**Product:** a four-rotor camera aircraft on 4-inch propellers, flown through video goggles, for long flights.

**Who and why**
- Film and survey operators who fly several, crash some and repair them themselves. They want a light craft that brings home clean pictures.

**Targets**
- 20 minutes in the air on one pack.
- Take-off mass up to 450 g with pack.
- Can also lift a stripped 30 g action camera on an M3 bolt.
- Full thrust at least twice the weight, extra camera included.
- No propeller in a picture 110° wide.
- Camera angle set by hand, level to 25° up.
- Within 290 × 240 mm, propellers turning.

**Loads and use**
- Thrust of 4 N at each rotor.
- A bad landing: 45 N up through one foot.
- Dry weather, 0 to 40 °C, take-off from short grass.
- The pilot can stop the rotors by radio. One action at the craft cuts all power.

**Must fit**
- The operators' packs: 14.4 V, 2.8 Ah, 71 × 38 × 38 mm, 200 g, with an XT30 plug (30 A for seconds, 15 A lasting).
- Their video unit: 30.5 × 32.5 × 14.5 mm, M1.6 threads on a 25.5 mm square.
- Its camera: 20 mm wide, two M2 threads a side, 7 mm apart.

**Repair**
- A broken arm comes off with hand tools, without loosening another arm.
- Worn motor bearings can be changed.

**Volume, cost and maker**
- 300 a year.
- Parts and labour up to €450, without video set and pack.
- Dedicated tooling up to €2,000 in all.
- The maker is a small machine shop that assembles by hand. It cannot cut fibre laminates.

# The design

**What the brief asks of the structure**

1. *Load cases.* With the extra camera the limit is 480 g, or 4.7 N. Each rotor then hovers at 1.2 N, and full thrust must reach 9.4 N. The frame is sized by the landing, though: 45 N at one motor is eleven times the 4 N of thrust. It is also about ten times gravity, so the 200 g pack presses on its deck with 20 N.

**Keeping propellers out of the picture**

2. *Front arms nearly straight out, rear arms swept back.* The front motors stand at x = ±80, the rear ones at ±67.5, with 107 mm between the two lines. From the lens the front discs begin about 65° off centre, so about 130° is clear. A plain X with the same 182 mm diagonal puts the front motors at (±64, −64) and leaves only about 91°. The discs of one side pass 6.1 mm apart.

3. *Pack on top.* Slung below, a 38 mm pack needs legs longer than that. On top, the legs can be 17.5 mm, enough to keep the nose antenna's clips nearly 10 mm off the ground.

**A frame that can lose an arm**

4. *Separate arms between two plates.* A one-piece frame has fewer screws, but one bent arm scraps it. Here 3 mm arms are clamped between a lower plate and a main plate, both 1.5 mm. Left and right arms are the same piece turned over, so an operator stocks two patterns.

5. *Arm section and metal.* The waist is 7 × 3 mm, narrow because it lies in the propeller's stream. A rear arm bends most at the end of its waist: 45 N × 64 mm / 10.5 mm³ = 274 MPa. Aluminium 6061 yields near there. 7075-T6 yields near 500 MPa, and laminate is ruled out by the shop. At 2 mm thick the stress would be about 617 MPa.

6. *Roots.* A front arm has two screws and slides out sideways. A rear arm is longer, so its root runs forward between the electronics' screws to a third screw, about 15 mm beyond the outer two. That lengthens the lever which holds it down.

7. *Bay height.* The two boards with their grommets and lock nuts reach 16.4 mm above the main plate, and the video unit on its cradle 16.5 mm. Power leads and antenna plugs lie above them, so the bay is 22 mm high. At the nose the lower plate is the floor, which gives the tilting camera 26.5 mm.

**Lift from a 30 A plug**

8. *Motors.* The propeller sits directly on an outrunner wound for 2,750 rpm/V. Its torque constant is 3.5 mN m/A, with 6 A lasting and 10 A peak. One rotor is estimated to lift 1 N at 3 A (10.5 mN m) and 3.8 N at 10 A (35 mN m). The plug allows (30 − 0.9) / 4 = 7.3 A a motor, hence about 2.7 N each and 11 N in all. That takes 25 mN m, within the peak but above the lasting 21 mN m, so it is for seconds only.

9. *Motors that open.* Each shaft slides through two 2 × 5 × 2.5 mm ball bearings. Thrust goes through a shim and clip under the lower one. With the clip off, the rotor lifts out and the bearings can be drawn with a small puller. They are shielded, not sealed, which suits dry weather.

10. *Electronics.* A four-in-one speed controller and a flight controller stand on a 20 mm screw square, on silicone grommets. The flight controller is set to ease the throttle so that the pack current keeps to the plug's limits, 30 A for seconds and 15 A lasting. There is no switch or fuse: a blown fuse would drop the craft. The radio stops the rotors, and pulling the plug cuts the power.

**Camera and antennas among metal plates**

11. *Camera.* It touches only two 3 mm rubber dampers, squeezed by 0.4 mm. One screw a side is the pivot. The other runs in an arc slot whose ends stop the tilt at 0 and 30°.

12. *Antennas.* Metal plates shadow radio, so the antennas stand outside them: the control antenna ahead of and below the nose, the video antenna on a tail mast, the satellite receiver behind the tail.

**Making 300 a year with €2,000 of tooling**

- *Plates and arms:* routed from 7075 sheet, anodised. No tooling; window corners have radii of 2 to 4 mm for the cutter.
- *Six fittings* (camera cage, action mount, antenna holder, video cradle, tail mount, plug boot): printed in PA12 powder. Six moulds would break the tooling limit. Most fits have 0.3 mm of play. PA12 is stiff, so the tail's sleeves are slit to grip their standoffs, and silicone holds the satellite receiver, video antenna and capacitor.
- *Feet:* 1,200 a year, moulded in TPU. This is the one mould, with two plates, and the leg's flutes are drafted 1°.
- *Motor bases and bells:* turned and milled in 6061. Standoffs are turned, flux rings turned in mild steel, shafts hardened and ground.
- *Dampers and deck pad:* laser cut from EPDM sheet.
- *Boards:* eight-layer FR4.
- *Bought:* wound stators, magnets, bearings, propellers, radio, satellite receiver, antennas, connectors and screws.

**Leads**

- Three leads run along each arm under one tape wrap, pass below the speed controller and rise into their pads.
- The power leads bow over the video unit, so the deck lifts with them still soldered.
- An eight-wire harness joins the boards, and a six-wire one feeds the video unit.

**Assembly and service**

1. Press the nuts into the main plate; fit stack screws, cradle and video unit.
2. Screw on the rear arms, then the lower plate. Slide in the front arms and add the standoffs.
3. Build and balance the motors; screw them on through the feet.
4. Solder the power leads to the speed controller, fit it, solder the motors' leads, tape the arms, add the flight controller and radio.
5. Fit cage, control antenna, camera and tail.
6. Fit the deck with its plug boot, then action mount and pad.
7. Fit propellers, pack and strap.

To change a front arm, take off its motor and tape and undo two screws from below. For a rear arm, undo its three screws and the video unit's front screw on that side, then draw the arm 10 mm straight back and out sideways.

**Check against the brief**

- *20 minutes: to be tested, at risk.* The current budget of 13 A in a hover empties 2.8 Ah in 13 minutes. That budget counts motor current, and the pack gives less. By shaft power, 4 × 17 W plus 13 W of electronics, 40 Wh would last 30 minutes before losses. Twenty minutes allow 121 W, or 27 W a motor, so motor and controller together must reach 63% (17 / 27). Their losses must be worked out before release; if the efficiency falls short, the winding or the propeller must change.
- *450 g: not shown yet.* The estimate is about 405 g with the aluminium frame. The leads and the boards' small parts come on top, and 45 g are left for them; their masses must be added up. To be weighed.
- *30 g camera: carried on an M3 bolt.* It moves the balance about 4 mm forward (30 × 62.5 / 435), and the pack has no room to move back, so the front rotors work harder.
- *Twice the weight: to be tested*, estimated at 11 N against 9.4 N, for seconds. At the plug's lasting 15 A the thrust is about 4.8 N, little more than a hover at the mass limit. That leaves almost nothing for wind or a climb, so the true pack current at 480 g has to be established first; if it is near 15 A, the craft needs less mass or a more efficient propeller.
- *110° view: met*, about 130°.
- *Camera 0 to 25°: met*, 0 to 30°.
- *290 × 240 mm: met*, 262 × 209 mm with the antenna.
- *4 N thrust: met in the arms*, 4 × 64 / 10.5 = 24 MPa.
- *45 N landing: to be tested.* The arms reach 274 MPa of about 500; plates, feet and motor screws need a drop test.
- *40 °C: to be tested.* The speed controller may run some 53 K above the air (1.5 W × 35 K/W) and relies on the air of flight.
- *0 °C: not shown.* Cold Li-ion cells give less charge and sag more, so flight time and thrust must also be measured with a pack at 0 °C.
- *Short grass: to be tested.* The nose antenna's clips stand nearly 10 mm up, the blades nearly 30 mm.
- *Radio stop, one-action cut-off: provided.*
- *Pack, video unit and camera: met*, on their own plug and threads.
- *Arm change: met.* The lower plate stays on and holds the other arms. A rear arm's third screw has a 3.5 mm head and comes out through a 4 mm hole in that plate. The root's forward end, 7.2 mm wide, then draws back past the washer of an electronics screw, which begins 7.5 mm from the centre line, and is clear after 18.5 − 9 = 9.5 mm. The price of the third screw is that one video unit screw stands in the way and must come out too.
- *Bearings: to be tested.* The motor must leave its arm to free the clip, and both bearings are pressed against one land, so they need a puller.
- *€450 and €2,000: not costed.* Two arm patterns, untooled plates, printed fittings and a single mould serve them. Parts, labour and the mould are still to be priced, before the design is released.

design.py (build123d, millimetres) builds the pieces and their assembly, and ends with product, the parts list, where each made piece names the folder of its shop programs. Its other words: bodies: what moves as one, the first standing still; joins: how the copies of a body hold; joints: a tree, each at 0 in the pose drawn; holds_by: the pair that keeps a setting, or hand, or load; stops: copies that meet at the end of a range; cables: drawn only; order: each copy with the way it comes from, and how far; show: about six seconds of the product at work; in_place: wound, tied or threaded where it sits; yearly: how many are made in a year; spec: the ratings, loads, sizes and flows of such a product; drives: what moves each axis; tools: tool points with their payload; balances: it walks, flies, swims or balances. Part 1 of 2:

FILE: design.py
"""4-inch long-range FPV quadcopter, deadcat frame. The nose points to -y, the craft's left is +x."""

from math import atan2, cos, degrees, hypot, radians, sin, tan

from build123d import *


# ---- Fasteners
M2, M2_PITCH, M2_CORE, M2_CLEAR, M2_CLOSE = 2.0, 0.4, 1.6, 2.2, 2.1
M16, M16_PITCH, M16_CLEAR, VIDEO_SCREW_L = 1.6, 0.35, 1.8, 6.0
PRINT_CLEAR = 2.4  # for an M2 screw in a printed fitting
BUTTON_D, BUTTON_H, BUTTON_KEY = 3.5, 1.3, 1.3
SOCKET_CAP_D, SOCKET_CAP_H, SOCKET_CAP_KEY = 3.8, 2.0, 1.5
NUT_AF, NUT_H = 4.0, 1.6  # ISO 4032 M2
LOCK_NUT_H, LOCK_COLLAR_D = 2.2, 3.8  # ISO 10511 M2
M3_NUT_AF, M3_NUT_H = 5.5, 2.4  # ISO 4032 M3
WASHER_D, WASHER_T = 5.0, 0.3  # ISO 7089 M2
PRESS_NUT_D, PRESS_NUT_H, PRESS_NUT_KNURL, PRESS_NUT_HOLE, PRESS_NUT_DEPTH = 4.6, 1.4, 3.28, 3.2, 1.3

# ---- Levels above the floor
FOOT_H, ARM_T, PLATE_T = 17.5, 3.0, 1.5
LOWER_Z = FOOT_H - PLATE_T
MAIN_Z = FOOT_H + ARM_T
BAY_Z, BAY_H = MAIN_Z + PLATE_T, 22.0
TOP_Z = BAY_Z + BAY_H
DECK_Z = TOP_Z + PLATE_T
FITTING_T = 1.5  # flanges of the printed fittings

# ---- Plan of the frame, left side
FRONT_MOTOR, REAR_MOTOR = (80.0, -53.5), (67.5, 53.5)
FRONT_SWEEP, REAR_SWEEP = 13.5, 45.0
FRONT_HEADING, REAR_HEADING = 180 - FRONT_SWEEP, 180 + REAR_SWEEP  # from each motor toward the body
NOSE_POST, TAIL_POST = (12.75, -71.0), (10.0, 43.0)
FRONT_POST, REAR_POST = (11.5, -41.5), (11.0, 0.5)
FRONT_NUT, REAR_NUT = (24.0, -40.5), (15.5, -5.5)
INNER_NUT = (3.5, -15.0)  # the rear arm's third screw
HOLDER_SCREW = (5.5, -70.5)
STACK_Y, STACK_PITCH = -21.5, 20.0  # 20 x 20 flight stack
STACK_FRONT, STACK_REAR = (STACK_PITCH / 2, STACK_Y - STACK_PITCH / 2), (STACK_PITCH / 2, STACK_Y + STACK_PITCH / 2)
VIDEO_Y, VIDEO_PITCH = 20.0, 25.5  # 25.5 x 25.5 video mount
NOSE_Y, NOSE_HALF, TAIL_Y, WAIST_HALF = -74.2, 15.8, 46.2, 12.0
POST_D, POST_THREAD, POST_DRILLED = 3.5, 6.0, 7.5
PRINT_PLAY = 0.3  # between a printed fitting and what it holds or stands under
SLEEVE_D, SLEEVE_BORE = 5.8, 3.9  # fittings that slide over a standoff
ACCESS_D = 4.0  # for a key or a pin

# Outlines are corners (x, y, radius); plates give their left half.
ROOT_LOBES = [(27.6, -44.6, 3), (27.6, -37.4, 3), (17.5, -34, 8), (13.5, -27, 8), (13.5, -12, 4), (19, -8.6, 2.5), (19, -2.5, 2.5)]
LOWER_HALF = [(NOSE_HALF, NOSE_Y, 3), (NOSE_HALF, -46, 3), *ROOT_LOBES, (13.5, 4, 3)]
MAIN_HALF = [(11, -48, 3), (15, -46, 4), *ROOT_LOBES, (15.4, 2.5, 3), (15.4, 10, 2), (12.8, 13, 2), (12.8, 27, 2), (15.4, 30, 2), (15.4, 36, 3), (13.5, TAIL_Y, 3)]
LENS_NOTCH_HALF, LENS_NOTCH_Y, LEAD_NOTCH_HALF, LEAD_NOTCH_Y = 9.8, -65.0, 5.5, 31.0
TOP_HALF = [(7, LENS_NOTCH_Y, 3), (LENS_NOTCH_HALF, -68, 3), (LENS_NOTCH_HALF, NOSE_Y, 2.5), (NOSE_HALF, NOSE_Y, 3), (NOSE_HALF, -39.5, 4), (WAIST_HALF, -34, 4), (WAIST_HALF, -5, 4),
            (16.8, 2, 4), (16.8, 35, 3), (13.2, 39, 3), (13.2, TAIL_Y, 3), (LEAD_NOTCH_HALF, TAIL_Y, 2), (LEAD_NOTCH_HALF, LEAD_NOTCH_Y, 2)]
NOSE_WINDOW = (0, -50.5, 15, 9, 2)  # windows are (x, y, width, length, radius)
LOWER_WINDOWS = [(0, -57, 20, 18, 3), (0, -26.5, 11, 12, 3)]
MAIN_WINDOWS = [(0, -28, 11, 16, 2), (0, VIDEO_Y, 15, 22, 4)]
TOP_WINDOWS = [NOSE_WINDOW, (0, STACK_Y + 2.5, 14, 32, 4), (0, 15, 22, 22, 4)]  # the two under the pack

# ---- Arms, drawn from the motor's axis toward the body
ARM_W, PAD_W, PAD_L, ARM_NECK, ARM_POINT, ARM_POINT_R = 7.0, 14.4, 13.0, 15.0, 17.0, 2.0
MOTOR_CIRCLE, MOTOR_RELIEF = 9.0, 4.5  # the 1404 motor mount, four M2 on a 9 mm circle; the shaft's clip turns in the relief
FRONT_WAIST_END, REAR_WAIST_END = 53.0, 64.0
# Left and right roots butt on the centre line and key each other; they clear the stack's screws.
FRONT_ROOT = [(18, -34.4, 6), (0, -34.4, 1), (0, -45.2, 1), (24, -45.2, 8)]
REAR_ROOT = [(18.8, -2, 4), (18.8, -8.6, 2.5), (7.2, -8.6, 2.5), (7.2, -18.5, 3), (0, -18.5, 1), (0, -2, 1), (7, 3.6, 2.5), (12, 3.6, 2)]
TAPE_W, TAPE_T, FRONT_TAPE, REAR_TAPE = 19.0, 0.4, 29.0, 38.0
FOOT_FLANGE, FOOT_FLANGE_T, FOOT_TOE = 13.6, 2.0, 10.5
LEG_D, LEG_END_D, LEG_END_R, FLUTE_D, FLUTE_DRAFT = 9.4, 8.6, 2.0, 4.0, 1.0

# ---- 1404 motor, 9 teeth and 12 magnets; heights from the top of the arm; the inside
BASE_D, BASE_T, SCALLOP_D, SCALLOP_AT = 16.6, 2.2, 7.0, 8.5
TUBE_D, TUBE_H, SHOULDER_D, LAND_D, LEAD_IN = 6.26, 8.9, 6.9, 4.2, 0.2
BEARING_BORE, BEARING_D, BEARING_W, BEARING_SPLIT, RACE_D, BALL_D = 2.0, 5.0, 2.5, 3.0, 4.2, 0.8  # MR52ZZ
BEARING_SEAT, JOURNAL_D = BEARING_D - 0.01, BEARING_BORE - 0.01  # the outer rings are tight, and the shaft slides through the inner ones
STATOR_D, STATOR_BORE, STATOR_Z, STATOR_H, TEETH = 14.0, 6.3, 4.0, 4.0, 9
YOKE_D, TOOTH_W, SHOE_T, SLOT_W = 8.2, 1.4, 0.5, 1.0
COIL_FROM, COIL_TO, COIL_W, COIL_OVER = 4.2, 6.2, 2.8, 1.0
LEAD_SLEEVE_TO, LEAD_SLEEVE_W, LEAD_SLEEVE_H = 13.0, 4.7, 1.9
RING_D, RING_BORE, RING_Z, RING_H = 18.2, 16.6, 3.0, 6.0
MAGNETS, MAGNET_W, AIR_GAP, GLUE_GAP = 12, 3.2, 0.2, 0.02
COMB_H, COMB_SLOT = 1.0, MAGNET_W + 2 * GLUE_GAP
RIM_Z, RIM_H, SPIGOT_H, SPIGOT_D, BELL_RECESS = RING_Z + RING_H, 0.7, 2.0, RING_BORE + 0.04, 15.0
WEB_Z, BELL_Z, BELL_SEAT_D, BELL_BORE = 9.3, 11.5, 8.4, 2.0
WINDOWS, WINDOW_FROM, WINDOW_TO, WINDOW_R, SPOKE_W = 6, 4.4, 7.4, 1.1, 1.1
SHAFT_SEAT_D, COLLAR_D, PILOT_D, PILOT_L, SHAFT_END = 2.02, 2.8, 1.48, 3.3, -1.5
SEAT_END = BELL_Z - 0.3  # the shaft's lead-in to the bell begins here
SHIM_D, SHIM_T = 3.0, 0.2
CLIP_GROOVE, CLIP_D, CLIP_T, GROOVE_W = 1.5, 4.0, 0.4, 0.5  # DIN 6799 1.5
GROOVE_Z = -SHIM_T - GROOVE_W + 0.05

# ---- 4 x 2.8 inch propeller, T-mount: 1.5 shaft, two M2 at 5
PROP_D, HUB_D, HUB_H, HUB_DRAFT, PROP_BORE, PROP_SCREWS, PROP_HOLE, PROP_SCREW_L = 101.6, 10.0, 5.0, 1.0, 1.5, 5.0, 2.2, 7.0
BLADE_CAMBER, BLADE_EDGE = 0.04, 0.25
BLADE = [  # radius, leading edge (y, z), trailing edge (y, z), thickness
    (3.8, (2.4, 3.4), (-2.4, 1.2), 2.4), (8, (4.5, 3.9), (-3.9, 0.0), 1.9), (12, (6.1, 4.2), (-6.0, -1.6), 1.5), (16, (6.7, 4.3), (-6.4, -2.3), 1.4),
    (21, (6.8, 4.3), (-5.2, -1.5), 1.2), (27, (6.2, 4.2), (-3.8, 0.0), 1.0), (33, (5.3, 4.1), (-2.9, 1.2), 0.8), (39, (4.2, 3.9), (-2.4, 2.0), 0.65),
    (44, (3.1, 3.7), (-2.2, 2.4), 0.55), (48, (1.8, 3.5), (-2.1, 2.7), 0.45), (50, (0.7, 3.3), (-2.0, 2.9), 0.4), (PROP_D / 2, (-0.2, 3.2), (-1.8, 3.0), 0.35)]

# ---- Camera, 20 wide with two M2 a side, and its cage
CAMERA_W, CAMERA_H, CAMERA_L, CAMERA_R, CAMERA_FRONT, CAMERA_THREAD = 20.0, 19.5, 13.0, 4.5, 3.8, 3.0
LENS_D, LENS_FRONT, HOOD_BORE, HOOD_DEPTH, GLASS_D, GLASS_RISE = 18.5, 12.0, 15.0, 1.5, 11.0, 1.2
PIVOT_Y, PIVOT_Z, CAMERA_SCREWS, TILT, TILT_MAX = -62.0, 35.5, 7.0, 20.0, 30.0
CHEEK_T, CHEEK_BACK, CHEEK_KNEE, CHEEK_HEEL, CAGE_FLOOR_END, SILL_L, NUT_POCKET = 2.5, -56.0, 28.0, -48.5, -57.0, 6.6, NUT_AF + PRINT_PLAY
CHEEK_X = CAMERA_W / 2 + 0.4  # the camera touches only its dampers
DAMPER_T, DAMPER_SQUEEZE, DAMPER_MARGIN, DAMPER_R, DAMPER_LIP = 3.0, 0.4, 2.8, 2.0, 0.8
LUG_Y, LUG_R, LUG_T, LUG_PITCH, LUG_HOLE, LUG_BASE_END, LUG_BOSS_D = -62.5, 5.0, 2.8, 6.0, 3.2, -38.3, 9.0
LUG_RISE, LUG_SLOT_END = LUG_R + 0.5, LUG_Y + 4  # the action camera's fingers turn clear of the deck and the base
LUG_BEVEL = 1.0  # under the middle lug, where the lens rises at full tilt

# ---- Radio: T antenna under the nose, receiver behind the camera
DIPOLE_Y, DIPOLE_Z, DIPOLE_SPAN, DIPOLE_WIRE, BARREL_D, BARREL_L, TIP_D, TIP_L = -76.7, 13.0, 51.0, 1.2, 4.0, 20.0, 2.9, 8.5
EYE_X, EYE_D, EYE_W, EYE_MOUTH, HOLDER_T, HOLDER_BACK = 8.8, 7.0, 4.8, 3.2, 2.0, -66.5
RADIO_Y, RADIO_W, RADIO_L, RADIO_T = -42.5, 18.0, 10.5, 1.2

# ---- Board stack
BOARD_T, BOARD_HOLE = 1.6, 3.0
GROMMET_D, GROMMET_LOW, GROMMET_HIGH, GROMMET_SQUEEZE = 4.8, 2.6, 2.2, 0.3  # as fitted; free, each end is longer by the squeeze
GROMMET_H = GROMMET_LOW + BOARD_T + GROMMET_HIGH
ESC_Z = BAY_Z + PRESS_NUT_H + GROMMET_LOW
FC_Z = ESC_Z + GROMMET_H
STACK_TOP = FC_Z + BOARD_T + GROMMET_HIGH
ESC_W, ESC_L, ESC_R, ESC_TAB_W, ESC_TAB_END = 33.6, 30.0, 5.0, 16.0, 19.2
PHASE_PAD_X, PHASE_PITCH, PHASE_HOLE, POWER_PAD, POWER_HOLE = 14.9, 3.3, 1.2, (5.2, 16.6), 2.3
FC_W, FC_R, FC_PAD_X, FC_PAD_PITCH, BOOT_BUTTON = 30.0, 4.5, -13.5, 1.6, (3.4, -6.4)
SH_PITCH, SH_DEPTH, SH_H, SH_PLUG_OUT, SH_AT = 1.0, 4.3, 2.9, 2.0, 14.4  # JST SH, side entry
PLUG_GRIP = 0.04  # a plug is this much wider than its socket

# ---- Video unit and its cradle
VIDEO_W, VIDEO_L, VIDEO_H, VIDEO_THREAD, VIDEO_SEAM_Z = 30.5, 32.5, 14.5, 3.5, 4.5
CRADLE_FLOOR, CRADLE_WALL, CRADLE_WALL_END, CRADLE_WINDOW, CRADLE_WINDOW_Z = 2.0, 1.3, 12.4, (18.0, 11.0), 11.5
VIDEO_Z = BAY_Z + CRADLE_FLOOR
VIDEO_PORT_Z, COAX_PORT, COAX_PORT_D, COAX_PLUG_D, COAX_PLUG_H = 5.5, (8.5, 11.0), 1.5, 2.2, 1.2  # its JST SH and U.FL sockets

# ---- Tail: antenna mast, satellite receiver, power plug
MAST_Z, MAST_ANGLE, MAST_W, MAST_BEVEL, MAST_L, WEB_T = 40.0, 34.0, 6.8, 1.4, 20.0, 3.0
GRIP_BORE, GRIP_SLIT = POST_D - 0.08, 0.8
STEM_D, STEM_L, NECK_D, NECK_L, HEAD_D, HEAD_L, HEAD_SEAM = 3.4, 51.0, 5.6, 4.0, 15.5, 18.0, 3.5
GPS_Y, GPS_Z, GPS_SLOPE, GPS_W, GPS_BOARD_T, PATCH_W, PATCH_T = 48.8, 30.0, 20.0, 16.0, 0.8, 15.6, 4.0
POCKET_W, POCKET_H, POCKET_LIP, POCKET_WINDOW = 19.0, 7.6, 1.0, 14.4
XT_Y, XT_Z, XT_LEAN = 49.0, 77.0, 15.0
XT_W, XT_T, XT_L, XT_MOUTH, XT_WALL, XT_GRIP, XT_PINS, XT_PIN_D, XT_CUP_D, XT_CUP_L = 10.2, 5.2, 10.0, 6.0, 0.7, 4.5, 5.0, 2.0, 2.8, 2.5  # XT30U
XT_GROOVE_Z, XT_GROOVE_W, XT_GROOVE_DEPTH = -9.3, 1.6, 0.6  # the socket's grip groove
CAP_D, CAP_L, CAP_AHEAD, CAP_DOWN = 8.0, 14.0, 7.6, 1.2
BOOT_WALL, BOOT_PLAY, BOOT_DOWN, BOOT_KNEE, BOOT_L, BOOT_TOE = 1.1, PRINT_PLAY / 2, 1.5, 17.0, 34.0, 5.6
HOOK_W, HOOK_T, HOOK_REACH, HOOK_RISE = 8.0, 3.5, 2.5, 6.0
LATCH_W, LATCH_T, LATCH_ROOT, LATCH_SLIT, LATCH_CATCH, PIGTAIL_SLOT = 5.6, 0.9, -2.7, 0.6, 0.4, 4.0

# ---- Pack of four 18650 cells, pad and strap
PAD_T, DECK_PAD_W, DECK_PAD_FROM, DECK_PAD_TO = 3.0, 22.0, -37.5, 27.0
PACK_Y, PACK_W, PACK_L, PACK_R, PACK_BEVEL, PACK_WALL = -4.8, 38.0, 71.0, 9.5, 4.5, 0.5
PACK_Z = DECK_Z + PAD_T + PACK_W / 2
PACK_TOP = PACK_Z + PACK_W / 2
PACK_MOUTH, INSULATOR_T = 16.0, 0.3
CELL_D, CELL_L, CELL_PITCH, STRIP_W, STRIP_T = 18.4, 65.0, 18.6, 12.0, 0.3
STRAP_Y, STRAP_W, STRAP_T, OUTLET_H, OUTLET_L, OUTLET_FROM, OUTLET_TO = -20.0, 13.0, 1.3, 3.8, 4.0, -3.7, 9.6
STRAP_END_Z, HEM_W, SEAM_W, SEAM_DEPTH = TOP_Z + 8, 1.6, 0.4, 0.25
BALANCE_AT, BALANCE_TURN, BALANCE_W, BALANCE_L, BALANCE_T, BALANCE_PITCH = (2.5, -34.0), 55.0, 14.8, 7.7, 4.1, 2.5  # JST XH, 5 pins

# ---- Wires, over their insulation
PHASE_WIRE, PHASE_WIRE_PITCH, POWER_WIRE, PACK_WIRE, BALANCE_WIRE, SIGNAL_WIRE, COAX_WIRE, CAMERA_WIRE = 1.3, 1.35, 2.3, 3.0, 1.6, 0.6, 1.1, 2.0
ROUND_CRADLE = 2.4  # the rear motors' leads swing this far forward
FOLD_STEP = 1.0  # the video harness's wires cross one behind the other
UNDER_PADS, TO_PAD = 1.2, 50.0  # the motors' leads run this far under the pads, and each rises to its own at this angle

ON_FLOOR = (Align.CENTER, Align.CENTER, Align.MIN)
HANGING = (Align.CENTER, Align.CENTER, Align.MAX)


def pairs(*points):
    """Each point of the left side, and its twin on the right."""
    return [(side * x, y) for x, y in points for side in (1, -1)]


def both_sides(half):
    return half + [(-x, y, r) for x, y, r in reversed(half)]


def outline(corners):
    """A face from corners (x, y, radius)."""
    with BuildLine(mode=Mode.PRIVATE) as line:
        FilletPolyline(*[c[:2] for c in corners], radius=[c[2] for c in corners], close=True)
    face = Face(line.wire())
    return face if face.normal_at().Z > 0 else -face


def turned(profile):
    """A solid of revolution about z from its half section (diameter, z)."""
    with BuildPart(mode=Mode.PRIVATE) as solid:
        with BuildSketch(Plane.XZ):
            with BuildLine():
                Polyline(*[(d / 2, z) for d, z in profile], close=True)
            make_face()
        revolve(axis=Axis.Z)
    return solid.part


def on_arm(motor, heading, x, y):
    """A point of the plan, in an arm's own coordinates."""
    p = Vector(x - motor[0], y - motor[1]).rotate(Axis.Z, -heading)
    return p.X, p.Y


STACK_HOLES = pairs(STACK_FRONT, STACK_REAR)
PRESS_NUTS = pairs(FRONT_NUT, REAR_NUT, INNER_NUT) + STACK_HOLES
BAY_POSTS = pairs(FRONT_POST, REAR_POST, TAIL_POST)
VIDEO_HOLES = pairs(*[(VIDEO_PITCH / 2, VIDEO_Y + way * VIDEO_PITCH / 2) for way in (-1, 1)])
MOTOR_HOLES = pairs(*[(MOTOR_CIRCLE / 2 * cos(radians(45)), way * MOTOR_CIRCLE / 2 * sin(radians(45))) for way in (-1, 1)])
PHASE_PADS = [(k - 2.5) * PHASE_PITCH for k in range(6)]
FC_PADS = [(k - 3.5) * FC_PAD_PITCH for k in range(8)]
MAST_PLANE = Plane((0, TAIL_POST[1], MAST_Z), x_dir=(1, 0, 0), z_dir=(0, cos(radians(MAST_ANGLE)), sin(radians(MAST_ANGLE))))
GPS_PLANE = Plane(Pos(0, GPS_Y, GPS_Z) * Rot(-GPS_SLOPE, 0, 0) * Pos(0, POCKET_W / 2, 0))
DAMPER_PLANE = Plane((CAMERA_W / 2, PIVOT_Y, PIVOT_Z), x_dir=(0, 1, 0), z_dir=(1, 0, 0))
XT_PLANE = Plane(Pos(0, XT_Y, XT_Z) * Rot(-XT_LEAN, 0, 0))


# ======== Frame, routed from sheet

def plate(half, windows, holes):
    with BuildPart() as part:
        with BuildSketch():
            add(outline(both_sides(half)))
            for x, y, width, length, radius in windows:
                with Locations((x, y)):
                    RectangleRounded(width, length, radius, mode=Mode.SUBTRACT)
        extrude(amount=PLATE_T)
        for d, points in holes.items():
            with Locations(*points):
                Hole(d / 2)
    return part.part


def make_lower_plate():
    return plate(LOWER_HALF, LOWER_WINDOWS, {M2_CLEAR: pairs(NOSE_POST, FRONT_POST, REAR_POST, FRONT_NUT, REAR_NUT, HOLDER_SCREW), ACCESS_D: STACK_HOLES + pairs(INNER_NUT)})


def make_main_plate():
    return plate(MAIN_HALF, MAIN_WINDOWS, {M2_CLEAR: BAY_POSTS, M16_CLEAR: VIDEO_HOLES, PRESS_NUT_HOLE: PRESS_NUTS})


def make_top_plate():
    return plate(TOP_HALF, TOP_WINDOWS, {M2_CLEAR: BAY_POSTS + pairs(NOSE_POST)})


def arm(motor, heading, waist_end, root, root_holes):
    """Drawn for the left side; the right one is the same piece turned over."""
    side = [(-PAD_L / 2, PAD_W / 2, 4), (PAD_L / 2, PAD_W / 2, 4), (ARM_NECK, ARM_W / 2, 12), (waist_end, ARM_W / 2, 8)]
    corners = [(-ARM_POINT, 0, ARM_POINT_R), *[(x, -y, r) for x, y, r in side]]
    ends = [(*on_arm(motor, heading, x, y), r) for x, y, r in root]
    corners += (ends if ends[0][1] < ends[-1][1] else ends[::-1]) + side[::-1]
    with BuildPart() as part:
        with BuildSketch():
            add(outline(corners))
        extrude(amount=ARM_T)
        Hole(MOTOR_RELIEF / 2)
        with Locations(*MOTOR_HOLES):
            Hole(M2_CLEAR / 2)
        with Locations(*[on_arm(motor, heading, *p) for p in root_holes]):
            Hole(M2_CLOSE / 2)
    return part.part


def make_front_arm():
    return arm(FRONT_MOTOR, FRONT_HEADING, FRONT_WAIST_END, FRONT_ROOT, (FRONT_NUT, FRONT_POST))


def make_rear_arm():
    return arm(REAR_MOTOR, REAR_HEADING, REAR_WAIST_END, REAR_ROOT, (REAR_NUT, REAR_POST, INNER_NUT))


def standoff(length):
    with BuildPart() as part:
        Cylinder(POST_D / 2, length, align=ON_FLOOR)
        chamfer(part.edges().filter_by(GeomType.CIRCLE), LEAD_IN)
        point = M2_CORE / 2 / tan(radians(59))
        tapped = turned([(0, 0), (M2, 0), (M2, POST_THREAD), (M2_CORE, POST_THREAD), (M2_CORE, POST_DRILLED), (0, POST_DRILLED + point)])
        with Locations(Pos(), Pos(0, 0, length) * Rot(180, 0, 0)):
            add(tapped, mode=Mode.SUBTRACT)
    return part.part


def make_nose_standoff():
    return standoff(TOP_Z - FOOT_H)


def make_bay_standoff():
    return standoff(BAY_H)


def make_deck_pad():
    middle = (DECK_PAD_FROM + DECK_PAD_TO) / 2
    with BuildPart() as part:
        with BuildSketch():
            RectangleRounded(DECK_PAD_W, DECK_PAD_TO - DECK_PAD_FROM, 3)
            with Locations(*pairs((REAR_POST[0], REAR_POST[1] - middle))):
                Circle(BUTTON_D / 2 + 1, mode=Mode.SUBTRACT)  # round the screw heads
            with Locations((BOOT_BUTTON[0], STACK_Y + BOOT_BUTTON[1] - middle)):
                Circle(ACCESS_D / 2, mode=Mode.SUBTRACT)  # for a pin to the flight controller's button
        extrude(amount=PAD_T)
    return part.part


# ======== Soft pieces

def make_foot():
    """Origin on the underside of the arm. The leg's flutes let the motor's screws and their key through."""
    half, leg = FOOT_FLANGE / 2, FOOT_H - FOOT_FLANGE_T
    with BuildPart() as part:
        with Locations((0, 0, -FOOT_H)):
            Cone(LEG_END_D / 2, LEG_D / 2, leg, align=ON_FLOOR)
        fillet(part.edges().filter_by(GeomType.CIRCLE).sort_by(Axis.Z)[0], LEG_END_R)
        with Locations(*[(x, y, -FOOT_H) for x, y in MOTOR_HOLES]):
            Cone(FLUTE_D / 2 + leg * tan(radians(FLUTE_DRAFT)), FLUTE_D / 2, leg, align=ON_FLOOR, mode=Mode.SUBTRACT)
        with BuildSketch():
            add(outline([(half, -half, 2.5), (half, half, 2.5), (-half, half, 2.5), (-FOOT_TOE, 3, 1.5), (-FOOT_TOE, -3, 1.5), (-half, -half, 2.5)]))
            with Locations(*MOTOR_HOLES):
                Circle(M2_CLEAR / 2, mode=Mode.SUBTRACT)
        extrude(amount=-FOOT_FLANGE_T)
    return part.part


def damper_outline(inset=0.0):
    """Round the camera's two screws through the whole tilt; origin on the pivot."""
    margin, swing = DAMPER_MARGIN - inset, CAMERA_SCREWS * sin(radians(TILT_MAX))
    return outline([(y, z, DAMPER_R - inset) for y, z in ((margin, margin), (-swing - margin, margin), (-swing - margin, -CAMERA_SCREWS - margin), (margin, -CAMERA_SCREWS - margin))])


def make_camera_damper():
    """The camera's soft mount: the pivot's hole, and an arc slot whose ends stop the tilt."""
    slot_end = degrees((M2_CLEAR - M2) / 2 / CAMERA_SCREWS)
    with BuildPart() as part:
        with BuildSketch():
            add(damper_outline())
            Circle(M2_CLEAR / 2, mode=Mode.SUBTRACT)
            with BuildLine():
                tilt_arc = CenterArc((0, 0), CAMERA_SCREWS, -90 - slot_end, -TILT_MAX + 2 * slot_end)
            SlotArc(tilt_arc, M2_CLEAR, mode=Mode.SUBTRACT)
        extrude(amount=DAMPER_T)
    return part.part



def make_camera_cage():
    """Floor, two cheeks with framed seats for the dampers, and sleeves over the nose standoffs."""
    top, outer, seat = TOP_Z - PRINT_PLAY, CHEEK_X + CHEEK_T, DAMPER_PLANE.offset(DAMPER_T)
    with BuildPart() as part:
        with BuildSketch(Plane.YZ.offset(CHEEK_X)):
            add(outline([(NOSE_POST[1], FOOT_H, 0), (CHEEK_HEEL, FOOT_H, 0), (CHEEK_HEEL, FOOT_H + 3, 2), (CHEEK_BACK, CHEEK_KNEE, 6), (CHEEK_BACK - 1, top, 2), (NOSE_POST[1], top, 0)]))
        extrude(amount=CHEEK_T)
        with BuildSketch(Plane.XY.offset(FOOT_H)):
            with Locations(NOSE_POST):
                Circle(NOSE_POST[0] - CAMERA_W / 2)
        extrude(amount=top - FOOT_H)
        with BuildSketch(seat.offset(DAMPER_LIP)):
            add(damper_outline(-1))
        extrude(amount=-CHEEK_T)
        with BuildSketch(seat):
            add(damper_outline())
        extrude(amount=-DAMPER_T, mode=Mode.SUBTRACT)
        with BuildSketch(seat):
            add(damper_outline(DAMPER_LIP))
        extrude(amount=DAMPER_LIP, mode=Mode.SUBTRACT)
        mirror(about=Plane.YZ)
        with BuildSketch(Plane.XY.offset(FOOT_H)):
            add(outline(both_sides([(NOSE_HALF, NOSE_Y, 3), (NOSE_HALF, CHEEK_BACK, 4), (outer, CHEEK_HEEL, 0), (CHEEK_X, CHEEK_HEEL, 0), (CHEEK_X, CAGE_FLOOR_END, 2)])))
        extrude(amount=FITTING_T)
        with BuildSketch(Plane.XY.offset(FOOT_H + FITTING_T)):  # a sill that holds two nuts
            with Locations((0, HOLDER_SCREW[1])):
                Rectangle(2 * CHEEK_X, SILL_L)
            with Locations(*pairs(HOLDER_SCREW)):
                RegularPolygon(NUT_POCKET / 2, 6, major_radius=False, mode=Mode.SUBTRACT)
        extrude(amount=NUT_H)
        with Locations(*pairs(NOSE_POST)):
            Hole(SLEEVE_BORE / 2)
        with Locations(*pairs(HOLDER_SCREW)):
            Hole(PRINT_CLEAR / 2)
    return part.part


def make_action_mount():
    """Three lugs for a stripped action camera with fingers of radius 5, on an M3 bolt; origin on the deck."""
    front = LUG_Y - LUG_R
    with BuildPart() as part:
        with BuildSketch():
            add(outline(both_sides([(LENS_NOTCH_HALF, front - 0.2, 1.5), (LENS_NOTCH_HALF, NOSE_Y, 2.5), (NOSE_HALF, NOSE_Y, 3), (NOSE_HALF, LUG_BASE_END, 5)])))
            with Locations(NOSE_WINDOW[:2]):
                RectangleRounded(*NOSE_WINDOW[2:], mode=Mode.SUBTRACT)
            with Locations(*pairs(NOSE_POST, FRONT_POST)):
                Circle(PRINT_CLEAR / 2, mode=Mode.SUBTRACT)
            with Locations(*pairs((LUG_PITCH / 2, LUG_SLOT_END))):  # the slots go through the base, down to the deck
                Rectangle(LUG_PITCH - LUG_T, 2 * LUG_R, align=(Align.CENTER, Align.MAX), mode=Mode.SUBTRACT)
        extrude(amount=FITTING_T)
        chamfer(part.edges().filter_by(Axis.X).sort_by_distance((0, front, 0))[0], LUG_BEVEL)
        with BuildSketch(*[Plane.YZ.offset(k * LUG_PITCH) for k in (-1, 0, 1)]):
            add(outline([(front, FITTING_T, 0), (LUG_Y + LUG_R + 2, FITTING_T, 0), (LUG_Y + LUG_R - 0.5, LUG_RISE + LUG_R, LUG_R), (front, LUG_RISE + LUG_R, LUG_R)]))
            with Locations((LUG_Y, LUG_RISE)):
                Circle(LUG_HOLE / 2, mode=Mode.SUBTRACT)
        extrude(amount=LUG_T / 2, both=True)
        with BuildSketch(Plane.YZ.offset(LUG_PITCH + LUG_T / 2)):  # a boss that traps the bolt's nut
            with Locations((LUG_Y, LUG_RISE)):
                Circle(LUG_BOSS_D / 2)
                RegularPolygon((M3_NUT_AF + PRINT_PLAY) / 2, 6, major_radius=False, mode=Mode.SUBTRACT)
        extrude(amount=M3_NUT_H)
    return part.part


def make_antenna_holder():
    """Two clips for the T antenna, on a tongue under the nose."""
    with BuildPart() as part:
        with BuildSketch(Plane.XY.offset(LOWER_Z)):
            add(outline(both_sides([(EYE_X - EYE_W / 2, NOSE_Y, 0), (EYE_X - EYE_W / 2, DIPOLE_Y, 0), (EYE_X + EYE_W / 2, DIPOLE_Y, 0), (EYE_X + EYE_W / 2, NOSE_Y + 0.5, 0.5), (9.5, NOSE_Y + 1.5, 1), (9.5, HOLDER_BACK, 2.5)])))
            with Locations(*pairs(HOLDER_SCREW)):
                Circle(PRINT_CLEAR / 2, mode=Mode.SUBTRACT)
        extrude(amount=-HOLDER_T)
        with Locations(*[Pos(side * EYE_X, DIPOLE_Y, DIPOLE_Z) * Rot(0, 90, 0) for side in (1, -1)]):
            add(turned([(0, -EYE_W / 2), (EYE_D - 1, -EYE_W / 2), (EYE_D, 0.5 - EYE_W / 2), (EYE_D, EYE_W / 2 - 0.5), (EYE_D - 1, EYE_W / 2), (0, EYE_W / 2)]))
        with Locations(Pos(0, DIPOLE_Y, DIPOLE_Z) * Rot(0, 90, 0)):
            Cylinder(BARREL_D / 2, BARREL_L + PRINT_PLAY, mode=Mode.SUBTRACT)
            Hole(DIPOLE_WIRE / 2 + PRINT_PLAY)
        with Locations((0, DIPOLE_Y, DIPOLE_Z)):
            Box(DIPOLE_SPAN, EYE_MOUTH, EYE_D, align=HANGING, mode=Mode.SUBTRACT)  # open below
    return part.part


def make_video_cradle():
    """Floor and two side guards, with windows for air and the USB socket; origin on the main plate."""
    inner, height = VIDEO_W + 2 * PRINT_PLAY, BAY_H - PRINT_PLAY
    outer = inner + 2 * CRADLE_WALL
    with BuildPart() as part:
        with BuildSketch():
            RectangleRounded(outer, VIDEO_L, 1)
        extrude(amount=height)
        chamfer(part.edges().group_by(Axis.Z)[0], 0.8)
        with Locations((0, 0, CRADLE_FLOOR)):
            Box(inner, VIDEO_L, VIDEO_H / 2, align=ON_FLOOR, mode=Mode.SUBTRACT)
            Box(VIDEO_W, VIDEO_L, height, align=ON_FLOOR, mode=Mode.SUBTRACT)  # higher up the guards spring, and lie on the case, which takes a knock
        with Locations((0, CRADLE_WALL_END, CRADLE_FLOOR)):
            Box(outer, VIDEO_L, height, align=(Align.CENTER, Align.MIN, Align.MIN), mode=Mode.SUBTRACT)  # the guards end 4 clear of the rear blades
        with BuildSketch(Plane.YZ):
            with Locations((0, CRADLE_WINDOW_Z)):
                RectangleRounded(*CRADLE_WINDOW, 1.5)
        extrude(amount=outer, both=True, mode=Mode.SUBTRACT)
        with BuildSketch():
            RectangleRounded(19, 22, 3)  # air to the underside
        extrude(amount=CRADLE_FLOOR, mode=Mode.SUBTRACT)
        Box(19, VIDEO_L, 1, align=ON_FLOOR, mode=Mode.SUBTRACT)  # way for the satellite receiver's lead
        with GridLocations(VIDEO_PITCH, VIDEO_PITCH, 2, 2):
            Hole(M16 / 2 + PRINT_PLAY)
    return part.part


def make_tail_mount():
    """Sleeves over the tail standoffs, the antenna's mast, and the sloping pocket of the satellite receiver."""
    seat, web_y = GPS_W + 2 * PRINT_PLAY, TAIL_POST[1] + 0.5
    with BuildPart() as part:
        with BuildSketch(MAST_PLANE.offset(MAST_L)) as mast:
            Rectangle(MAST_W, MAST_W)
            chamfer(mast.vertices(), MAST_BEVEL)
        extrude(amount=-MAST_L - WEB_T)
        split(bisect_by=Plane.ZX.offset(web_y - WEB_T / 2))
        with BuildSketch(Plane.XY.offset(BAY_Z)):
            with Locations(*pairs(TAIL_POST)):
                Circle(SLEEVE_D / 2)
            with Locations((0, web_y)):
                Rectangle(2 * TAIL_POST[0], WEB_T)
        extrude(amount=BAY_H)
        with BuildSketch(GPS_PLANE):
            RectangleRounded(POCKET_W, POCKET_W, 1)
        extrude(amount=-POCKET_H)
        with BuildSketch(Plane.YZ):  # gusset from the web to the pocket
            add(outline([(TAIL_POST[1], BAY_Z + 1, 0), (TAIL_Y + 0.6, BAY_Z + 1, 0), (GPS_Y + 0.6, GPS_Z - 0.4, 0), (TAIL_POST[1], GPS_Z + 5, 0)]))
        extrude(amount=POCKET_W / 2 - 1, both=True)
        with Locations(MAST_PLANE):
            Hole((STEM_D + PRINT_PLAY) / 2)
        with BuildSketch(GPS_PLANE.offset(-POCKET_LIP)):
            Rectangle(seat, seat)
        extrude(amount=-POCKET_H, mode=Mode.SUBTRACT)
        with Locations(GPS_PLANE):
            Box(POCKET_WINDOW, POCKET_WINDOW, POCKET_LIP, align=HANGING, mode=Mode.SUBTRACT)
        with Locations(GPS_PLANE.offset(-POCKET_LIP - 0.6)):
            Box(POCKET_W, POCKET_WINDOW, PATCH_T + 0.6, align=HANGING, mode=Mode.SUBTRACT)
        with Locations((0, TAIL_Y - 1, BAY_Z)):
            Box(6, 9, 2.4, align=ON_FLOOR, mode=Mode.SUBTRACT)  # way for the receiver's lead
        with Locations(*[(x, y, BAY_Z) for x, y in pairs(TAIL_POST)]):
            Hole(GRIP_BORE / 2)
            Cone(SLEEVE_BORE / 2, GRIP_BORE / 2, 0.8, align=ON_FLOOR, mode=Mode.SUBTRACT)
            Box(GRIP_SLIT, SLEEVE_D, BAY_H, align=(Align.CENTER, Align.MAX, Align.MIN), mode=Mode.SUBTRACT)
    return part.part


def make_plug_boot():
    """Holds the XT30 and its capacitor above the deck. They go in from above, already soldered to their leads."""
    half, back = XT_W / 2 + BOOT_PLAY + BOOT_WALL, XT_T / 2 + BOOT_PLAY + BOOT_WALL
    front = CAP_AHEAD + CAP_D / 2 + BOOT_PLAY + BOOT_WALL

    def section(ahead, radius, wall=0.0):
        return outline(both_sides([(half - wall, wall - ahead, radius - wall), (half - wall, back - wall, 2 - wall)]))

    with BuildPart() as part:
        for down, ahead, radius in ((BOOT_DOWN, front, 6), (BOOT_KNEE, front, 6), (BOOT_L, BOOT_TOE, 4)):
            with BuildSketch(XT_PLANE.offset(-down)):
                add(section(ahead, radius))
        loft(ruled=True)
        split(bisect_by=Plane.XY.offset(DECK_Z))
        with BuildSketch(Plane.XY.offset(DECK_Z)):
            add(outline(both_sides([(7.5, 33.5, 3), (13.2, 40.5, 3), (13.2, TAIL_Y, 2.8), (7, TAIL_Y, 1), (5, TAIL_Y - 1.4, 1)])))
            with Locations(*pairs(TAIL_POST)):
                Circle(PRINT_CLEAR / 2, mode=Mode.SUBTRACT)
        extrude(amount=FITTING_T)
        with BuildSketch(Plane.YZ):  # hooks under the deck, against a push on the plug
            face, under = LEAD_NOTCH_Y + PRINT_PLAY, TOP_Z - PRINT_PLAY
            add(outline([(face, DECK_Z + HOOK_RISE, 0), (face, under, 0), (face - HOOK_REACH, under, 0), (face - HOOK_REACH, under - FITTING_T, 0),
                         (face + HOOK_T, under - FITTING_T, 1), (face + HOOK_T, DECK_Z + HOOK_RISE, 0)]))
        extrude(amount=HOOK_W / 2, both=True)
        for down, ahead, radius in ((CAP_DOWN + CAP_L, front - 1.5, 6), (BOOT_L + 1, BOOT_TOE - 0.6, 4)):
            with BuildSketch(XT_PLANE.offset(-down)):
                add(section(ahead, radius, BOOT_WALL))
        loft(ruled=True, mode=Mode.SUBTRACT)
        with Locations(XT_PLANE):
            Box(XT_W + 2 * BOOT_PLAY, XT_T + 2 * BOOT_PLAY, XT_L, align=HANGING, mode=Mode.SUBTRACT)
            Box(XT_W - 1.4, XT_T - 1.2, BOOT_KNEE, align=HANGING, mode=Mode.SUBTRACT)
            with Locations((0, -CAP_AHEAD)):
                Cylinder(CAP_D / 2 + BOOT_PLAY, CAP_DOWN + CAP_L, align=HANGING, mode=Mode.SUBTRACT)
            Box(PIGTAIL_SLOT, CAP_AHEAD, BOOT_KNEE, align=(Align.CENTER, Align.MAX, Align.MAX), mode=Mode.SUBTRACT)  # for the capacitor's leads
        # A latch hangs in the rear wall; a pull on the socket turns its barb deeper into the groove.
        inner, barb = back - BOOT_WALL, XT_GROOVE_Z + 0.1
        with Locations(XT_PLANE.location * Pos(0, inner, LATCH_ROOT)):
            Box(LATCH_W + 2 * LATCH_SLIT, BOOT_WALL, LATCH_ROOT - barb + LATCH_SLIT, align=(Align.CENTER, Align.MIN, Align.MAX), mode=Mode.SUBTRACT)
        with BuildSketch(Plane(XT_PLANE.origin, x_dir=XT_PLANE.y_dir, z_dir=XT_PLANE.x_dir)):
            tip = XT_T / 2 - LATCH_CATCH
            add(outline([(inner, LATCH_ROOT, 0), (inner, barb + XT_GROOVE_W, 0), (tip, barb + 0.3, 0), (tip, barb, 0), (inner + LATCH_T, barb, 0), (inner + LATCH_T, LATCH_ROOT, 0)]))
        extrude(amount=LATCH_W / 2, both=True)
    return part.part


# ======== Motor; every piece but the bearings, shim and clip has its origin on the top of the arm

def make_motor_base():
    seat = TUBE_H - BEARING_W
    with BuildPart() as part:
        add(turned([(BEARING_SEAT + 2 * LEAD_IN, 0), (BASE_D, 0), (BASE_D, BASE_T - LEAD_IN), (BASE_D - 2 * LEAD_IN, BASE_T), (SHOULDER_D, BASE_T), (SHOULDER_D, STATOR_Z), (TUBE_D, STATOR_Z),
                    (TUBE_D, TUBE_H - LEAD_IN), (TUBE_D - 2 * LEAD_IN, TUBE_H), (BEARING_SEAT + 2 * LEAD_IN, TUBE_H), (BEARING_SEAT, TUBE_H - LEAD_IN), (BEARING_SEAT, seat), (LAND_D, seat),
                    (LAND_D, BEARING_W), (BEARING_SEAT, BEARING_W), (BEARING_SEAT, LEAD_IN)]))
        with PolarLocations(SCALLOP_AT, 4):
            Hole(SCALLOP_D / 2)
        with Locations(*MOTOR_HOLES):
            Hole(M2 / 2)
    return part.part


def bell_windows():
    with BuildSketch(mode=Mode.PRIVATE) as windows:
        Circle(WINDOW_TO)
        Circle(WINDOW_FROM, mode=Mode.SUBTRACT)
        with PolarLocations(WINDOW_TO, WINDOWS):
            Rectangle(WINDOW_TO, SPOKE_W, mode=Mode.SUBTRACT)
        fillet(windows.vertices(), WINDOW_R)
    return windows.sketch


def make_bell():
    with BuildPart() as part:
        add(turned([(BELL_BORE, WEB_Z), (BELL_RECESS, WEB_Z), (BELL_RECESS, RIM_Z - SPIGOT_H), (SPIGOT_D - 2 * LEAD_IN, RIM_Z - SPIGOT_H), (SPIGOT_D, RIM_Z - SPIGOT_H + LEAD_IN), (SPIGOT_D, RIM_Z),
                    (RING_D, RIM_Z), (RING_D, RIM_Z + RIM_H), (BELL_SEAT_D, BELL_Z), (BELL_BORE, BELL_Z)]))
        with BuildSketch(Plane.XY.offset(RIM_Z)):
            add(bell_windows())
        extrude(amount=BELL_Z - RIM_Z, mode=Mode.SUBTRACT)
        with BuildSketch(Plane.XY.offset(RIM_Z - SPIGOT_H)):  # the spigot ends in a comb that spaces the magnets
            with PolarLocations(SPIGOT_D / 2, MAGNETS):
                Rectangle(SPIGOT_D - BELL_RECESS + 1, COMB_SLOT)
        extrude(amount=COMB_H, mode=Mode.SUBTRACT)
        with GridLocations(PROP_SCREWS, 0, 2, 1):
            Hole(M2 / 2)
    return part.part


def make_flux_ring():
    with BuildPart() as part:
        with BuildSketch(Plane.XY.offset(RING_Z)):
            Circle(RING_D / 2)
            Circle(RING_BORE / 2, mode=Mode.SUBTRACT)
        extrude(amount=RING_H)
        chamfer(part.edges().filter_by(GeomType.CIRCLE).group_by(Axis.Z)[-1], LEAD_IN / 2)
    return part.part


def make_shaft():
    tip = BELL_Z + PILOT_L
    with BuildPart() as part:
        add(turned([(0, SHAFT_END), (JOURNAL_D - 2 * LEAD_IN, SHAFT_END), (JOURNAL_D, SHAFT_END + LEAD_IN), (JOURNAL_D, GROOVE_Z), (CLIP_GROOVE, GROOVE_Z), (CLIP_GROOVE, GROOVE_Z + GROOVE_W),
                    (JOURNAL_D, GROOVE_Z + GROOVE_W), (JOURNAL_D, TUBE_H), (COLLAR_D, TUBE_H), (COLLAR_D, WEB_Z), (SHAFT_SEAT_D, WEB_Z), (SHAFT_SEAT_D, SEAT_END),
                    (PILOT_D, BELL_Z), (PILOT_D, tip - LEAD_IN), (PILOT_D - 2 * LEAD_IN, tip), (0, tip)]))
    return part.part


def make_stator_core():
    with BuildPart() as part:
        with BuildSketch(Plane.XY.offset(STATOR_Z)):
            Circle(STATOR_D / 2)
            Circle(STATOR_D / 2 - SHOE_T, mode=Mode.SUBTRACT)
            with PolarLocations(STATOR_D / 2, TEETH, start_angle=180 / TEETH):
                Rectangle(3 * SHOE_T, SLOT_W, mode=Mode.SUBTRACT)
            with PolarLocations(0, TEETH):
                Rectangle(STATOR_D / 2 - SHOE_T / 2, TOOTH_W, align=(Align.MIN, Align.CENTER))
            Circle(YOKE_D / 2)
            Circle(STATOR_BORE / 2, mode=Mode.SUBTRACT)
        extrude(amount=STATOR_H)
    return part.part


def make_winding():
    """Nine coils, their cross-overs, and the tail that leads out."""
    with BuildPart(mode=Mode.PRIVATE) as coil:
        with BuildSketch(Plane.YZ.offset(COIL_FROM)):
            with Locations((0, STATOR_Z + STATOR_H / 2)):
                RectangleRounded(COIL_W, STATOR_H + 2 * COIL_OVER, 1.2)
                Rectangle(TOOTH_W, STATOR_H, mode=Mode.SUBTRACT)
        extrude(amount=COIL_TO - COIL_FROM)
    with BuildPart() as part:
        with PolarLocations(0, TEETH):
            add(coil.part)
        with BuildSketch(Plane.XY.offset(STATOR_Z - COIL_OVER + 0.2)):
            Circle(COIL_FROM + 0.8)
            Circle(COIL_FROM + 0.3, mode=Mode.SUBTRACT)
        extrude(amount=0.5)
        with Locations((COIL_TO, 0, 0.3)):
            Box(0.9, 1.6, STATOR_Z - COIL_OVER, align=(Align.MAX, Align.CENTER, Align.MIN))
    return part.part


def make_lead_sleeve():
    with BuildPart() as part:
        with BuildSketch(Plane.YZ.offset(COIL_TO)):
            RectangleRounded(LEAD_SLEEVE_W, LEAD_SLEEVE_H, 0.7, align=(Align.CENTER, Align.MIN))
        extrude(amount=LEAD_SLEEVE_TO - COIL_TO)
    return part.part


def make_magnet():
    with BuildPart() as part:
        with BuildSketch(Plane.XY.offset(STATOR_Z)):
            Circle(RING_BORE / 2 - GLUE_GAP)
            Circle(STATOR_D / 2 + AIR_GAP, mode=Mode.SUBTRACT)
            Rectangle(RING_BORE, MAGNET_W, align=(Align.MIN, Align.CENTER), mode=Mode.INTERSECT)
        extrude(amount=STATOR_H)
    return part.part


def make_balancing_compound():
    """A dab inside the ring's skirt; the balancing machine gives its place and weight."""
    with BuildPart() as part:
        with BuildSketch(Plane.XZ):
            with Locations((RING_BORE / 2, STATOR_Z)):
                Rectangle(0.8, 0.8, align=Align.MAX)
        revolve(axis=Axis.Z, revolution_arc=20)
    return part.part


def washer(bore, outer, thickness):
    with BuildPart() as part:
        Cylinder(outer / 2, thickness, align=ON_FLOOR)
        Hole(bore / 2)
    return part.part


def make_bearing_outer():
    with BuildPart() as part:
        add(washer(BEARING_SPLIT + 0.1, BEARING_D, BEARING_W))
        with Locations((0, 0, BEARING_W / 2)):
            Cylinder(RACE_D / 2 + 0.05, BALL_D + 0.1, mode=Mode.SUBTRACT)
    return part.part


def make_bearing_inner():
    with BuildPart() as part:
        add(washer(BEARING_BORE, BEARING_SPLIT, BEARING_W))
        with Locations((0, 0, (BEARING_W - BALL_D) / 2)):
            add(washer(BEARING_BORE, RACE_D, BALL_D))  # the balls are drawn as one ring
    return part.part


def make_shim():
    return washer(BEARING_BORE + 0.05, SHIM_D, SHIM_T)


def make_clip():
    with BuildPart() as part:
        add(washer(CLIP_GROOVE, CLIP_D, CLIP_T))
        Box(CLIP_D, 0.85 * CLIP_GROOVE, CLIP_T, align=(Align.MIN, Align.CENTER, Align.MIN), mode=Mode.SUBTRACT)
    return part.part


# ======== Propellers, bought

def aerofoil(radius, leading, trailing, thickness):
    """A cambered section across the blade, about a tenth of its chord thick."""
    chord, upper, lower = leading[0] - trailing[0], [], []
    pitch = atan2(leading[1] - trailing[1], chord)
    for along, fullness in ((0, 0), (0.1, 0.68), (0.32, 1), (0.65, 0.88), (1, 0)):
        y = leading[0] - along * chord
        z = leading[1] + along * (trailing[1] - leading[1]) + 4 * BLADE_CAMBER * chord * along * (1 - along)
        half = (BLADE_EDGE + (thickness - BLADE_EDGE) * fullness) / 2 / cos(pitch)
        upper.append(Vector(radius, y, z + half))
        lower.append(Vector(radius, y, z - half))
    steps = [0, 0.1, 0.32, 0.65, 1]
    return Wire([Edge.make_spline(upper, parameters=steps), Edge.make_line(upper[-1], lower[-1]),
                 Edge.make_spline(lower[::-1], parameters=[1 - s for s in steps[::-1]]), Edge.make_line(lower[0], upper[0])])


def blade():
    return Solid.make_loft([aerofoil(*row) for row in BLADE])


def make_propeller_ccw():
    """Turns anticlockwise, seen from above."""
    end = HUB_D - HUB_H * tan(radians(HUB_DRAFT))
    with BuildPart() as part:
        add(turned([(0, 0), (end, 0), (HUB_D, HUB_H / 2), (end, HUB_H), (0, HUB_H)]))
        with PolarLocations(0, 2):
            add(blade())
        Hole(PROP_BORE / 2)
        with GridLocations(PROP_SCREWS, 0, 2, 1):
            Hole(PROP_HOLE / 2)
    return part.part


def make_propeller_cw():
    with BuildPart() as part:
        add(make_propeller_ccw())
        mirror(about=Plane.XZ, mode=Mode.REPLACE)
    return part.part

# ======== Boards and what stands on them; origins at the middle of the stack

ESC_HALF = [(ESC_W / 2, -ESC_L / 2, ESC_R), (ESC_W / 2, ESC_L / 2, ESC_R), (ESC_TAB_W / 2, ESC_L / 2, 1), (ESC_TAB_W / 2, ESC_TAB_END, 1.5)]
FC_HALF = [(FC_W / 2, -FC_W / 2, FC_R), (FC_W / 2, FC_W / 2, FC_R)]


def board(half, lead_holes):
    with BuildPart() as part:
        with BuildSketch():
            add(outline(both_sides(half)))
        extrude(amount=BOARD_T)
        with GridLocations(STACK_PITCH, STACK_PITCH, 2, 2):
            Hole(BOARD_HOLE / 2)
        for d, points in lead_holes.items():
            with Locations(*points):
                Hole(d / 2)
    return part.part


def make_speed_controller():
    return board(ESC_HALF, {POWER_HOLE: pairs(POWER_PAD), PHASE_HOLE: pairs(*[(PHASE_PAD_X, y) for y in PHASE_PADS])})


def make_flight_controller():
    return board(FC_HALF, {})


def make_grommet():
    """At its free length; origin under the board that it carries."""
    bottom, top = -GROMMET_LOW - GROMMET_SQUEEZE, BOARD_T + GROMMET_HIGH + GROMMET_SQUEEZE
    with BuildPart() as part:
        add(turned([(M2, bottom), (GROMMET_D, bottom), (GROMMET_D, 0), (BOARD_HOLE, 0), (BOARD_HOLE, BOARD_T), (GROMMET_D, BOARD_T), (GROMMET_D, top), (M2, top)]))
        fillet([e for e in part.edges().filter_by(GeomType.CIRCLE) if e.radius > BOARD_HOLE / 2 + 0.1], 0.5)
    return part.part


def make_solder_joint():
    with BuildPart() as part:
        with BuildSketch():
            RectangleRounded(2.8, 2.3, 1.1)
        extrude(amount=1.2)
        fillet(part.edges().group_by(Axis.Z)[-1], 1.0)
    return part.part


def sh_mouth(pins):
    with BuildPart(mode=Mode.PRIVATE) as mouth:
        with Locations((0, 0, 0.5)):
            Box((pins + 0.6) * SH_PITCH, SH_DEPTH - 1.2, SH_H - 1, align=(Align.CENTER, Align.MIN, Align.MIN))
    return mouth.part


def sh_socket(pins):
    """Origin on the board at the mouth, which looks to -y."""
    with BuildPart() as part:
        Box((pins + 2) * SH_PITCH, SH_DEPTH, SH_H, align=(Align.CENTER, Align.MIN, Align.MIN))
        add(sh_mouth(pins), mode=Mode.SUBTRACT)
    return part.part


def sh_plug(pins):
    with BuildPart() as part:
        with Locations((0, 0, 0.5)):
            Box((pins + 0.6) * SH_PITCH + PLUG_GRIP, SH_DEPTH - 1.2, SH_H - 1, align=(Align.CENTER, Align.MIN, Align.MIN))
        with Locations((0, 0, 0.2)):
            Box((pins + 1) * SH_PITCH, SH_PLUG_OUT, SH_H - 0.4, align=(Align.CENTER, Align.MAX, Align.MIN))
    return part.part


def make_stack_socket():
    return sh_socket(8)


def make_stack_plug():
    return sh_plug(8)


def make_video_socket():
    return sh_socket(6)


def make_video_plug():
    return sh_plug(6)


# ======== Bought units

def make_camera():
    """Origin between the upper screws, on which it tilts; it looks to -y."""
    axis = Plane((0, 0, -CAMERA_SCREWS / 2), x_dir=(1, 0, 0), z_dir=(0, -1, 0))
    with BuildPart() as part:
        with BuildSketch(axis.offset(CAMERA_FRONT)):
            RectangleRounded(CAMERA_W, CAMERA_H, CAMERA_R)
        extrude(amount=-CAMERA_L)
        chamfer(part.edges().group_by(Axis.Y)[-1], 1)
        with Locations(axis):
            add(turned([(0, CAMERA_FRONT), (LENS_D - 2.5, CAMERA_FRONT), (LENS_D - 2.5, LENS_FRONT - 5.5), (LENS_D, LENS_FRONT - 4.5), (LENS_D, LENS_FRONT - 0.8), (LENS_D - 1.4, LENS_FRONT),
                        (HOOD_BORE, LENS_FRONT), (HOOD_BORE - 0.6, LENS_FRONT - 0.8), (GLASS_D + 1.4, LENS_FRONT - 0.8), (GLASS_D, LENS_FRONT - HOOD_DEPTH), (0, LENS_FRONT - HOOD_DEPTH)]))
        with Locations(*[Pos(side * CAMERA_W / 2, 0, z) * Rot(0, side * 90, 0) for side in (1, -1) for z in (0, -CAMERA_SCREWS)]):
            Cylinder(M2 / 2, CAMERA_THREAD, align=HANGING, mode=Mode.SUBTRACT)
    return part.part


def make_lens():
    with BuildPart() as part:
        with BuildSketch(Plane.XZ):
            with BuildLine():
                Polyline((0, GLASS_RISE), (0, 0), (GLASS_D / 2, 0))
                TangentArc((0, GLASS_RISE), (GLASS_D / 2, 0), tangent=(1, 0))
            make_face()
        revolve(axis=Axis.Z)
    return part.part


def make_video_unit():
    with BuildPart() as part:
        with BuildSketch():
            RectangleRounded(VIDEO_W, VIDEO_L, 2)
        extrude(amount=VIDEO_H)
        chamfer(part.edges().group_by(Axis.Z)[-1], 0.6)
        with GridLocations(VIDEO_PITCH, VIDEO_PITCH, 2, 2):
            Cylinder(M16 / 2, VIDEO_THREAD, align=ON_FLOOR, mode=Mode.SUBTRACT)
        with BuildSketch(Plane.YZ.offset(VIDEO_W / 2)):
            with Locations((0, 8.2)):
                SlotOverall(8.8, 3.2)  # USB-C
            with Locations((0, 12)):
                Rectangle(12, 1.2)  # card slot
        extrude(amount=-6, mode=Mode.SUBTRACT)
        with BuildSketch(Plane.YZ.offset(-VIDEO_W / 2)):
            with Locations((0, VIDEO_H / 2 + 1)):
                with GridLocations(2, 0, 9, 1):
                    Rectangle(1, 7)  # cooling ribs
        extrude(amount=0.5, mode=Mode.SUBTRACT)
        with BuildSketch(Plane.XY.offset(VIDEO_SEAM_Z)):  # the seam of the case
            RectangleRounded(VIDEO_W, VIDEO_L, 2)
            RectangleRounded(VIDEO_W - 2 * SEAM_DEPTH, VIDEO_L - 2 * SEAM_DEPTH, 2 - SEAM_DEPTH, mode=Mode.SUBTRACT)
        extrude(amount=SEAM_W, mode=Mode.SUBTRACT)
        with Locations((0, 0, VIDEO_H)):
            with GridLocations(VIDEO_PITCH, VIDEO_PITCH, 2, 2):
                Cylinder(1.6, 1.5, align=HANGING, mode=Mode.SUBTRACT)  # wells of the case's screws
        with Locations((0, -VIDEO_L / 2, VIDEO_PORT_Z)):
            add(sh_mouth(6), mode=Mode.SUBTRACT)
        with Locations(*[(x, y, VIDEO_H) for x, y in pairs(COAX_PORT)]):
            Cylinder(COAX_PORT_D / 2, COAX_PLUG_H - 0.3, align=ON_FLOOR)
    return part.part


def make_coax_plug():
    """U.FL; its lead enters from -y."""
    with BuildPart() as part:
        Cylinder(COAX_PLUG_D / 2, COAX_PLUG_H, align=ON_FLOOR)
        Box(COAX_WIRE + 0.3, COAX_PLUG_D, COAX_PLUG_H, align=(Align.CENTER, Align.MAX, Align.MIN))
        Cylinder((COAX_PORT_D - PLUG_GRIP) / 2, COAX_PLUG_H - 0.3, align=ON_FLOOR, mode=Mode.SUBTRACT)
    return part.part


def make_video_antenna():
    tip = STEM_L + HEAD_L
    with BuildPart() as part:
        add(turned([(0, 0), (STEM_D, 0), (STEM_D, STEM_L - NECK_L), (NECK_D - 1, STEM_L - NECK_L), (NECK_D, STEM_L), (HEAD_D, STEM_L), (HEAD_D, tip), (0, tip)]))
        fillet([e for e in part.edges().filter_by(GeomType.CIRCLE) if e.radius > NECK_D], 1.2)
        with Locations((0, 0, tip - HEAD_SEAM)):  # the seam of the head's cap
            add(washer(HEAD_D - 2 * SEAM_DEPTH, HEAD_D, SEAM_W), mode=Mode.SUBTRACT)
    return part.part


def make_t_antenna():
    end = DIPOLE_SPAN / 2
    with BuildPart() as part:
        add(turned([(0, 0), (BARREL_D, 0), (BARREL_D, BARREL_L / 2), (DIPOLE_WIRE, BARREL_L / 2), (DIPOLE_WIRE, end - TIP_L), (TIP_D - 0.6, end - TIP_L), (TIP_D, end - TIP_L + 2), (TIP_D, end), (0, end)]))
        fillet(part.edges().filter_by(GeomType.CIRCLE).sort_by(Axis.Z)[-1], TIP_D / 2 - 0.1)
        mirror(about=Plane.XY)
    return part.part


def make_radio():
    with BuildPart() as part:
        Box(RADIO_W, RADIO_L, RADIO_T, align=ON_FLOOR)
        with Locations((-1, 0.5, RADIO_T)):
            Box(4, 4, 0.9, align=ON_FLOOR)  # radio chip
        with Locations((5.5, 2.5, RADIO_T)):
            Box(3, 3, 0.8, align=ON_FLOOR)  # amplifier
        with Locations((6, -3, RADIO_T)):
            Cylinder(1.2, 1.8, align=ON_FLOOR)  # U.FL socket and plug
    return part.part


def make_gps_board():
    """The satellite receiver's pieces have their origin on the top of the patch."""
    with BuildPart() as part:
        with Locations((0, 0, -PATCH_T)):
            Box(GPS_W, GPS_W, GPS_BOARD_T, align=HANGING)
            with Locations((0, 1.5, -GPS_BOARD_T)):
                Box(12, 11, 1.6, align=HANGING)  # shield
    return part.part


def make_gps_patch():
    with BuildPart() as part:
        with BuildSketch():
            RectangleRounded(PATCH_W, PATCH_W, 1)
        extrude(amount=-PATCH_T)
    return part.part


def make_gps_electrode():
    with BuildPart() as part:
        Box(11.5, 11.5, 0.1, align=ON_FLOOR)
        with Locations((0, 1, 0)):
            Cone(1.6, 0.8, 0.6, align=ON_FLOOR)  # feed pin
    return part.part
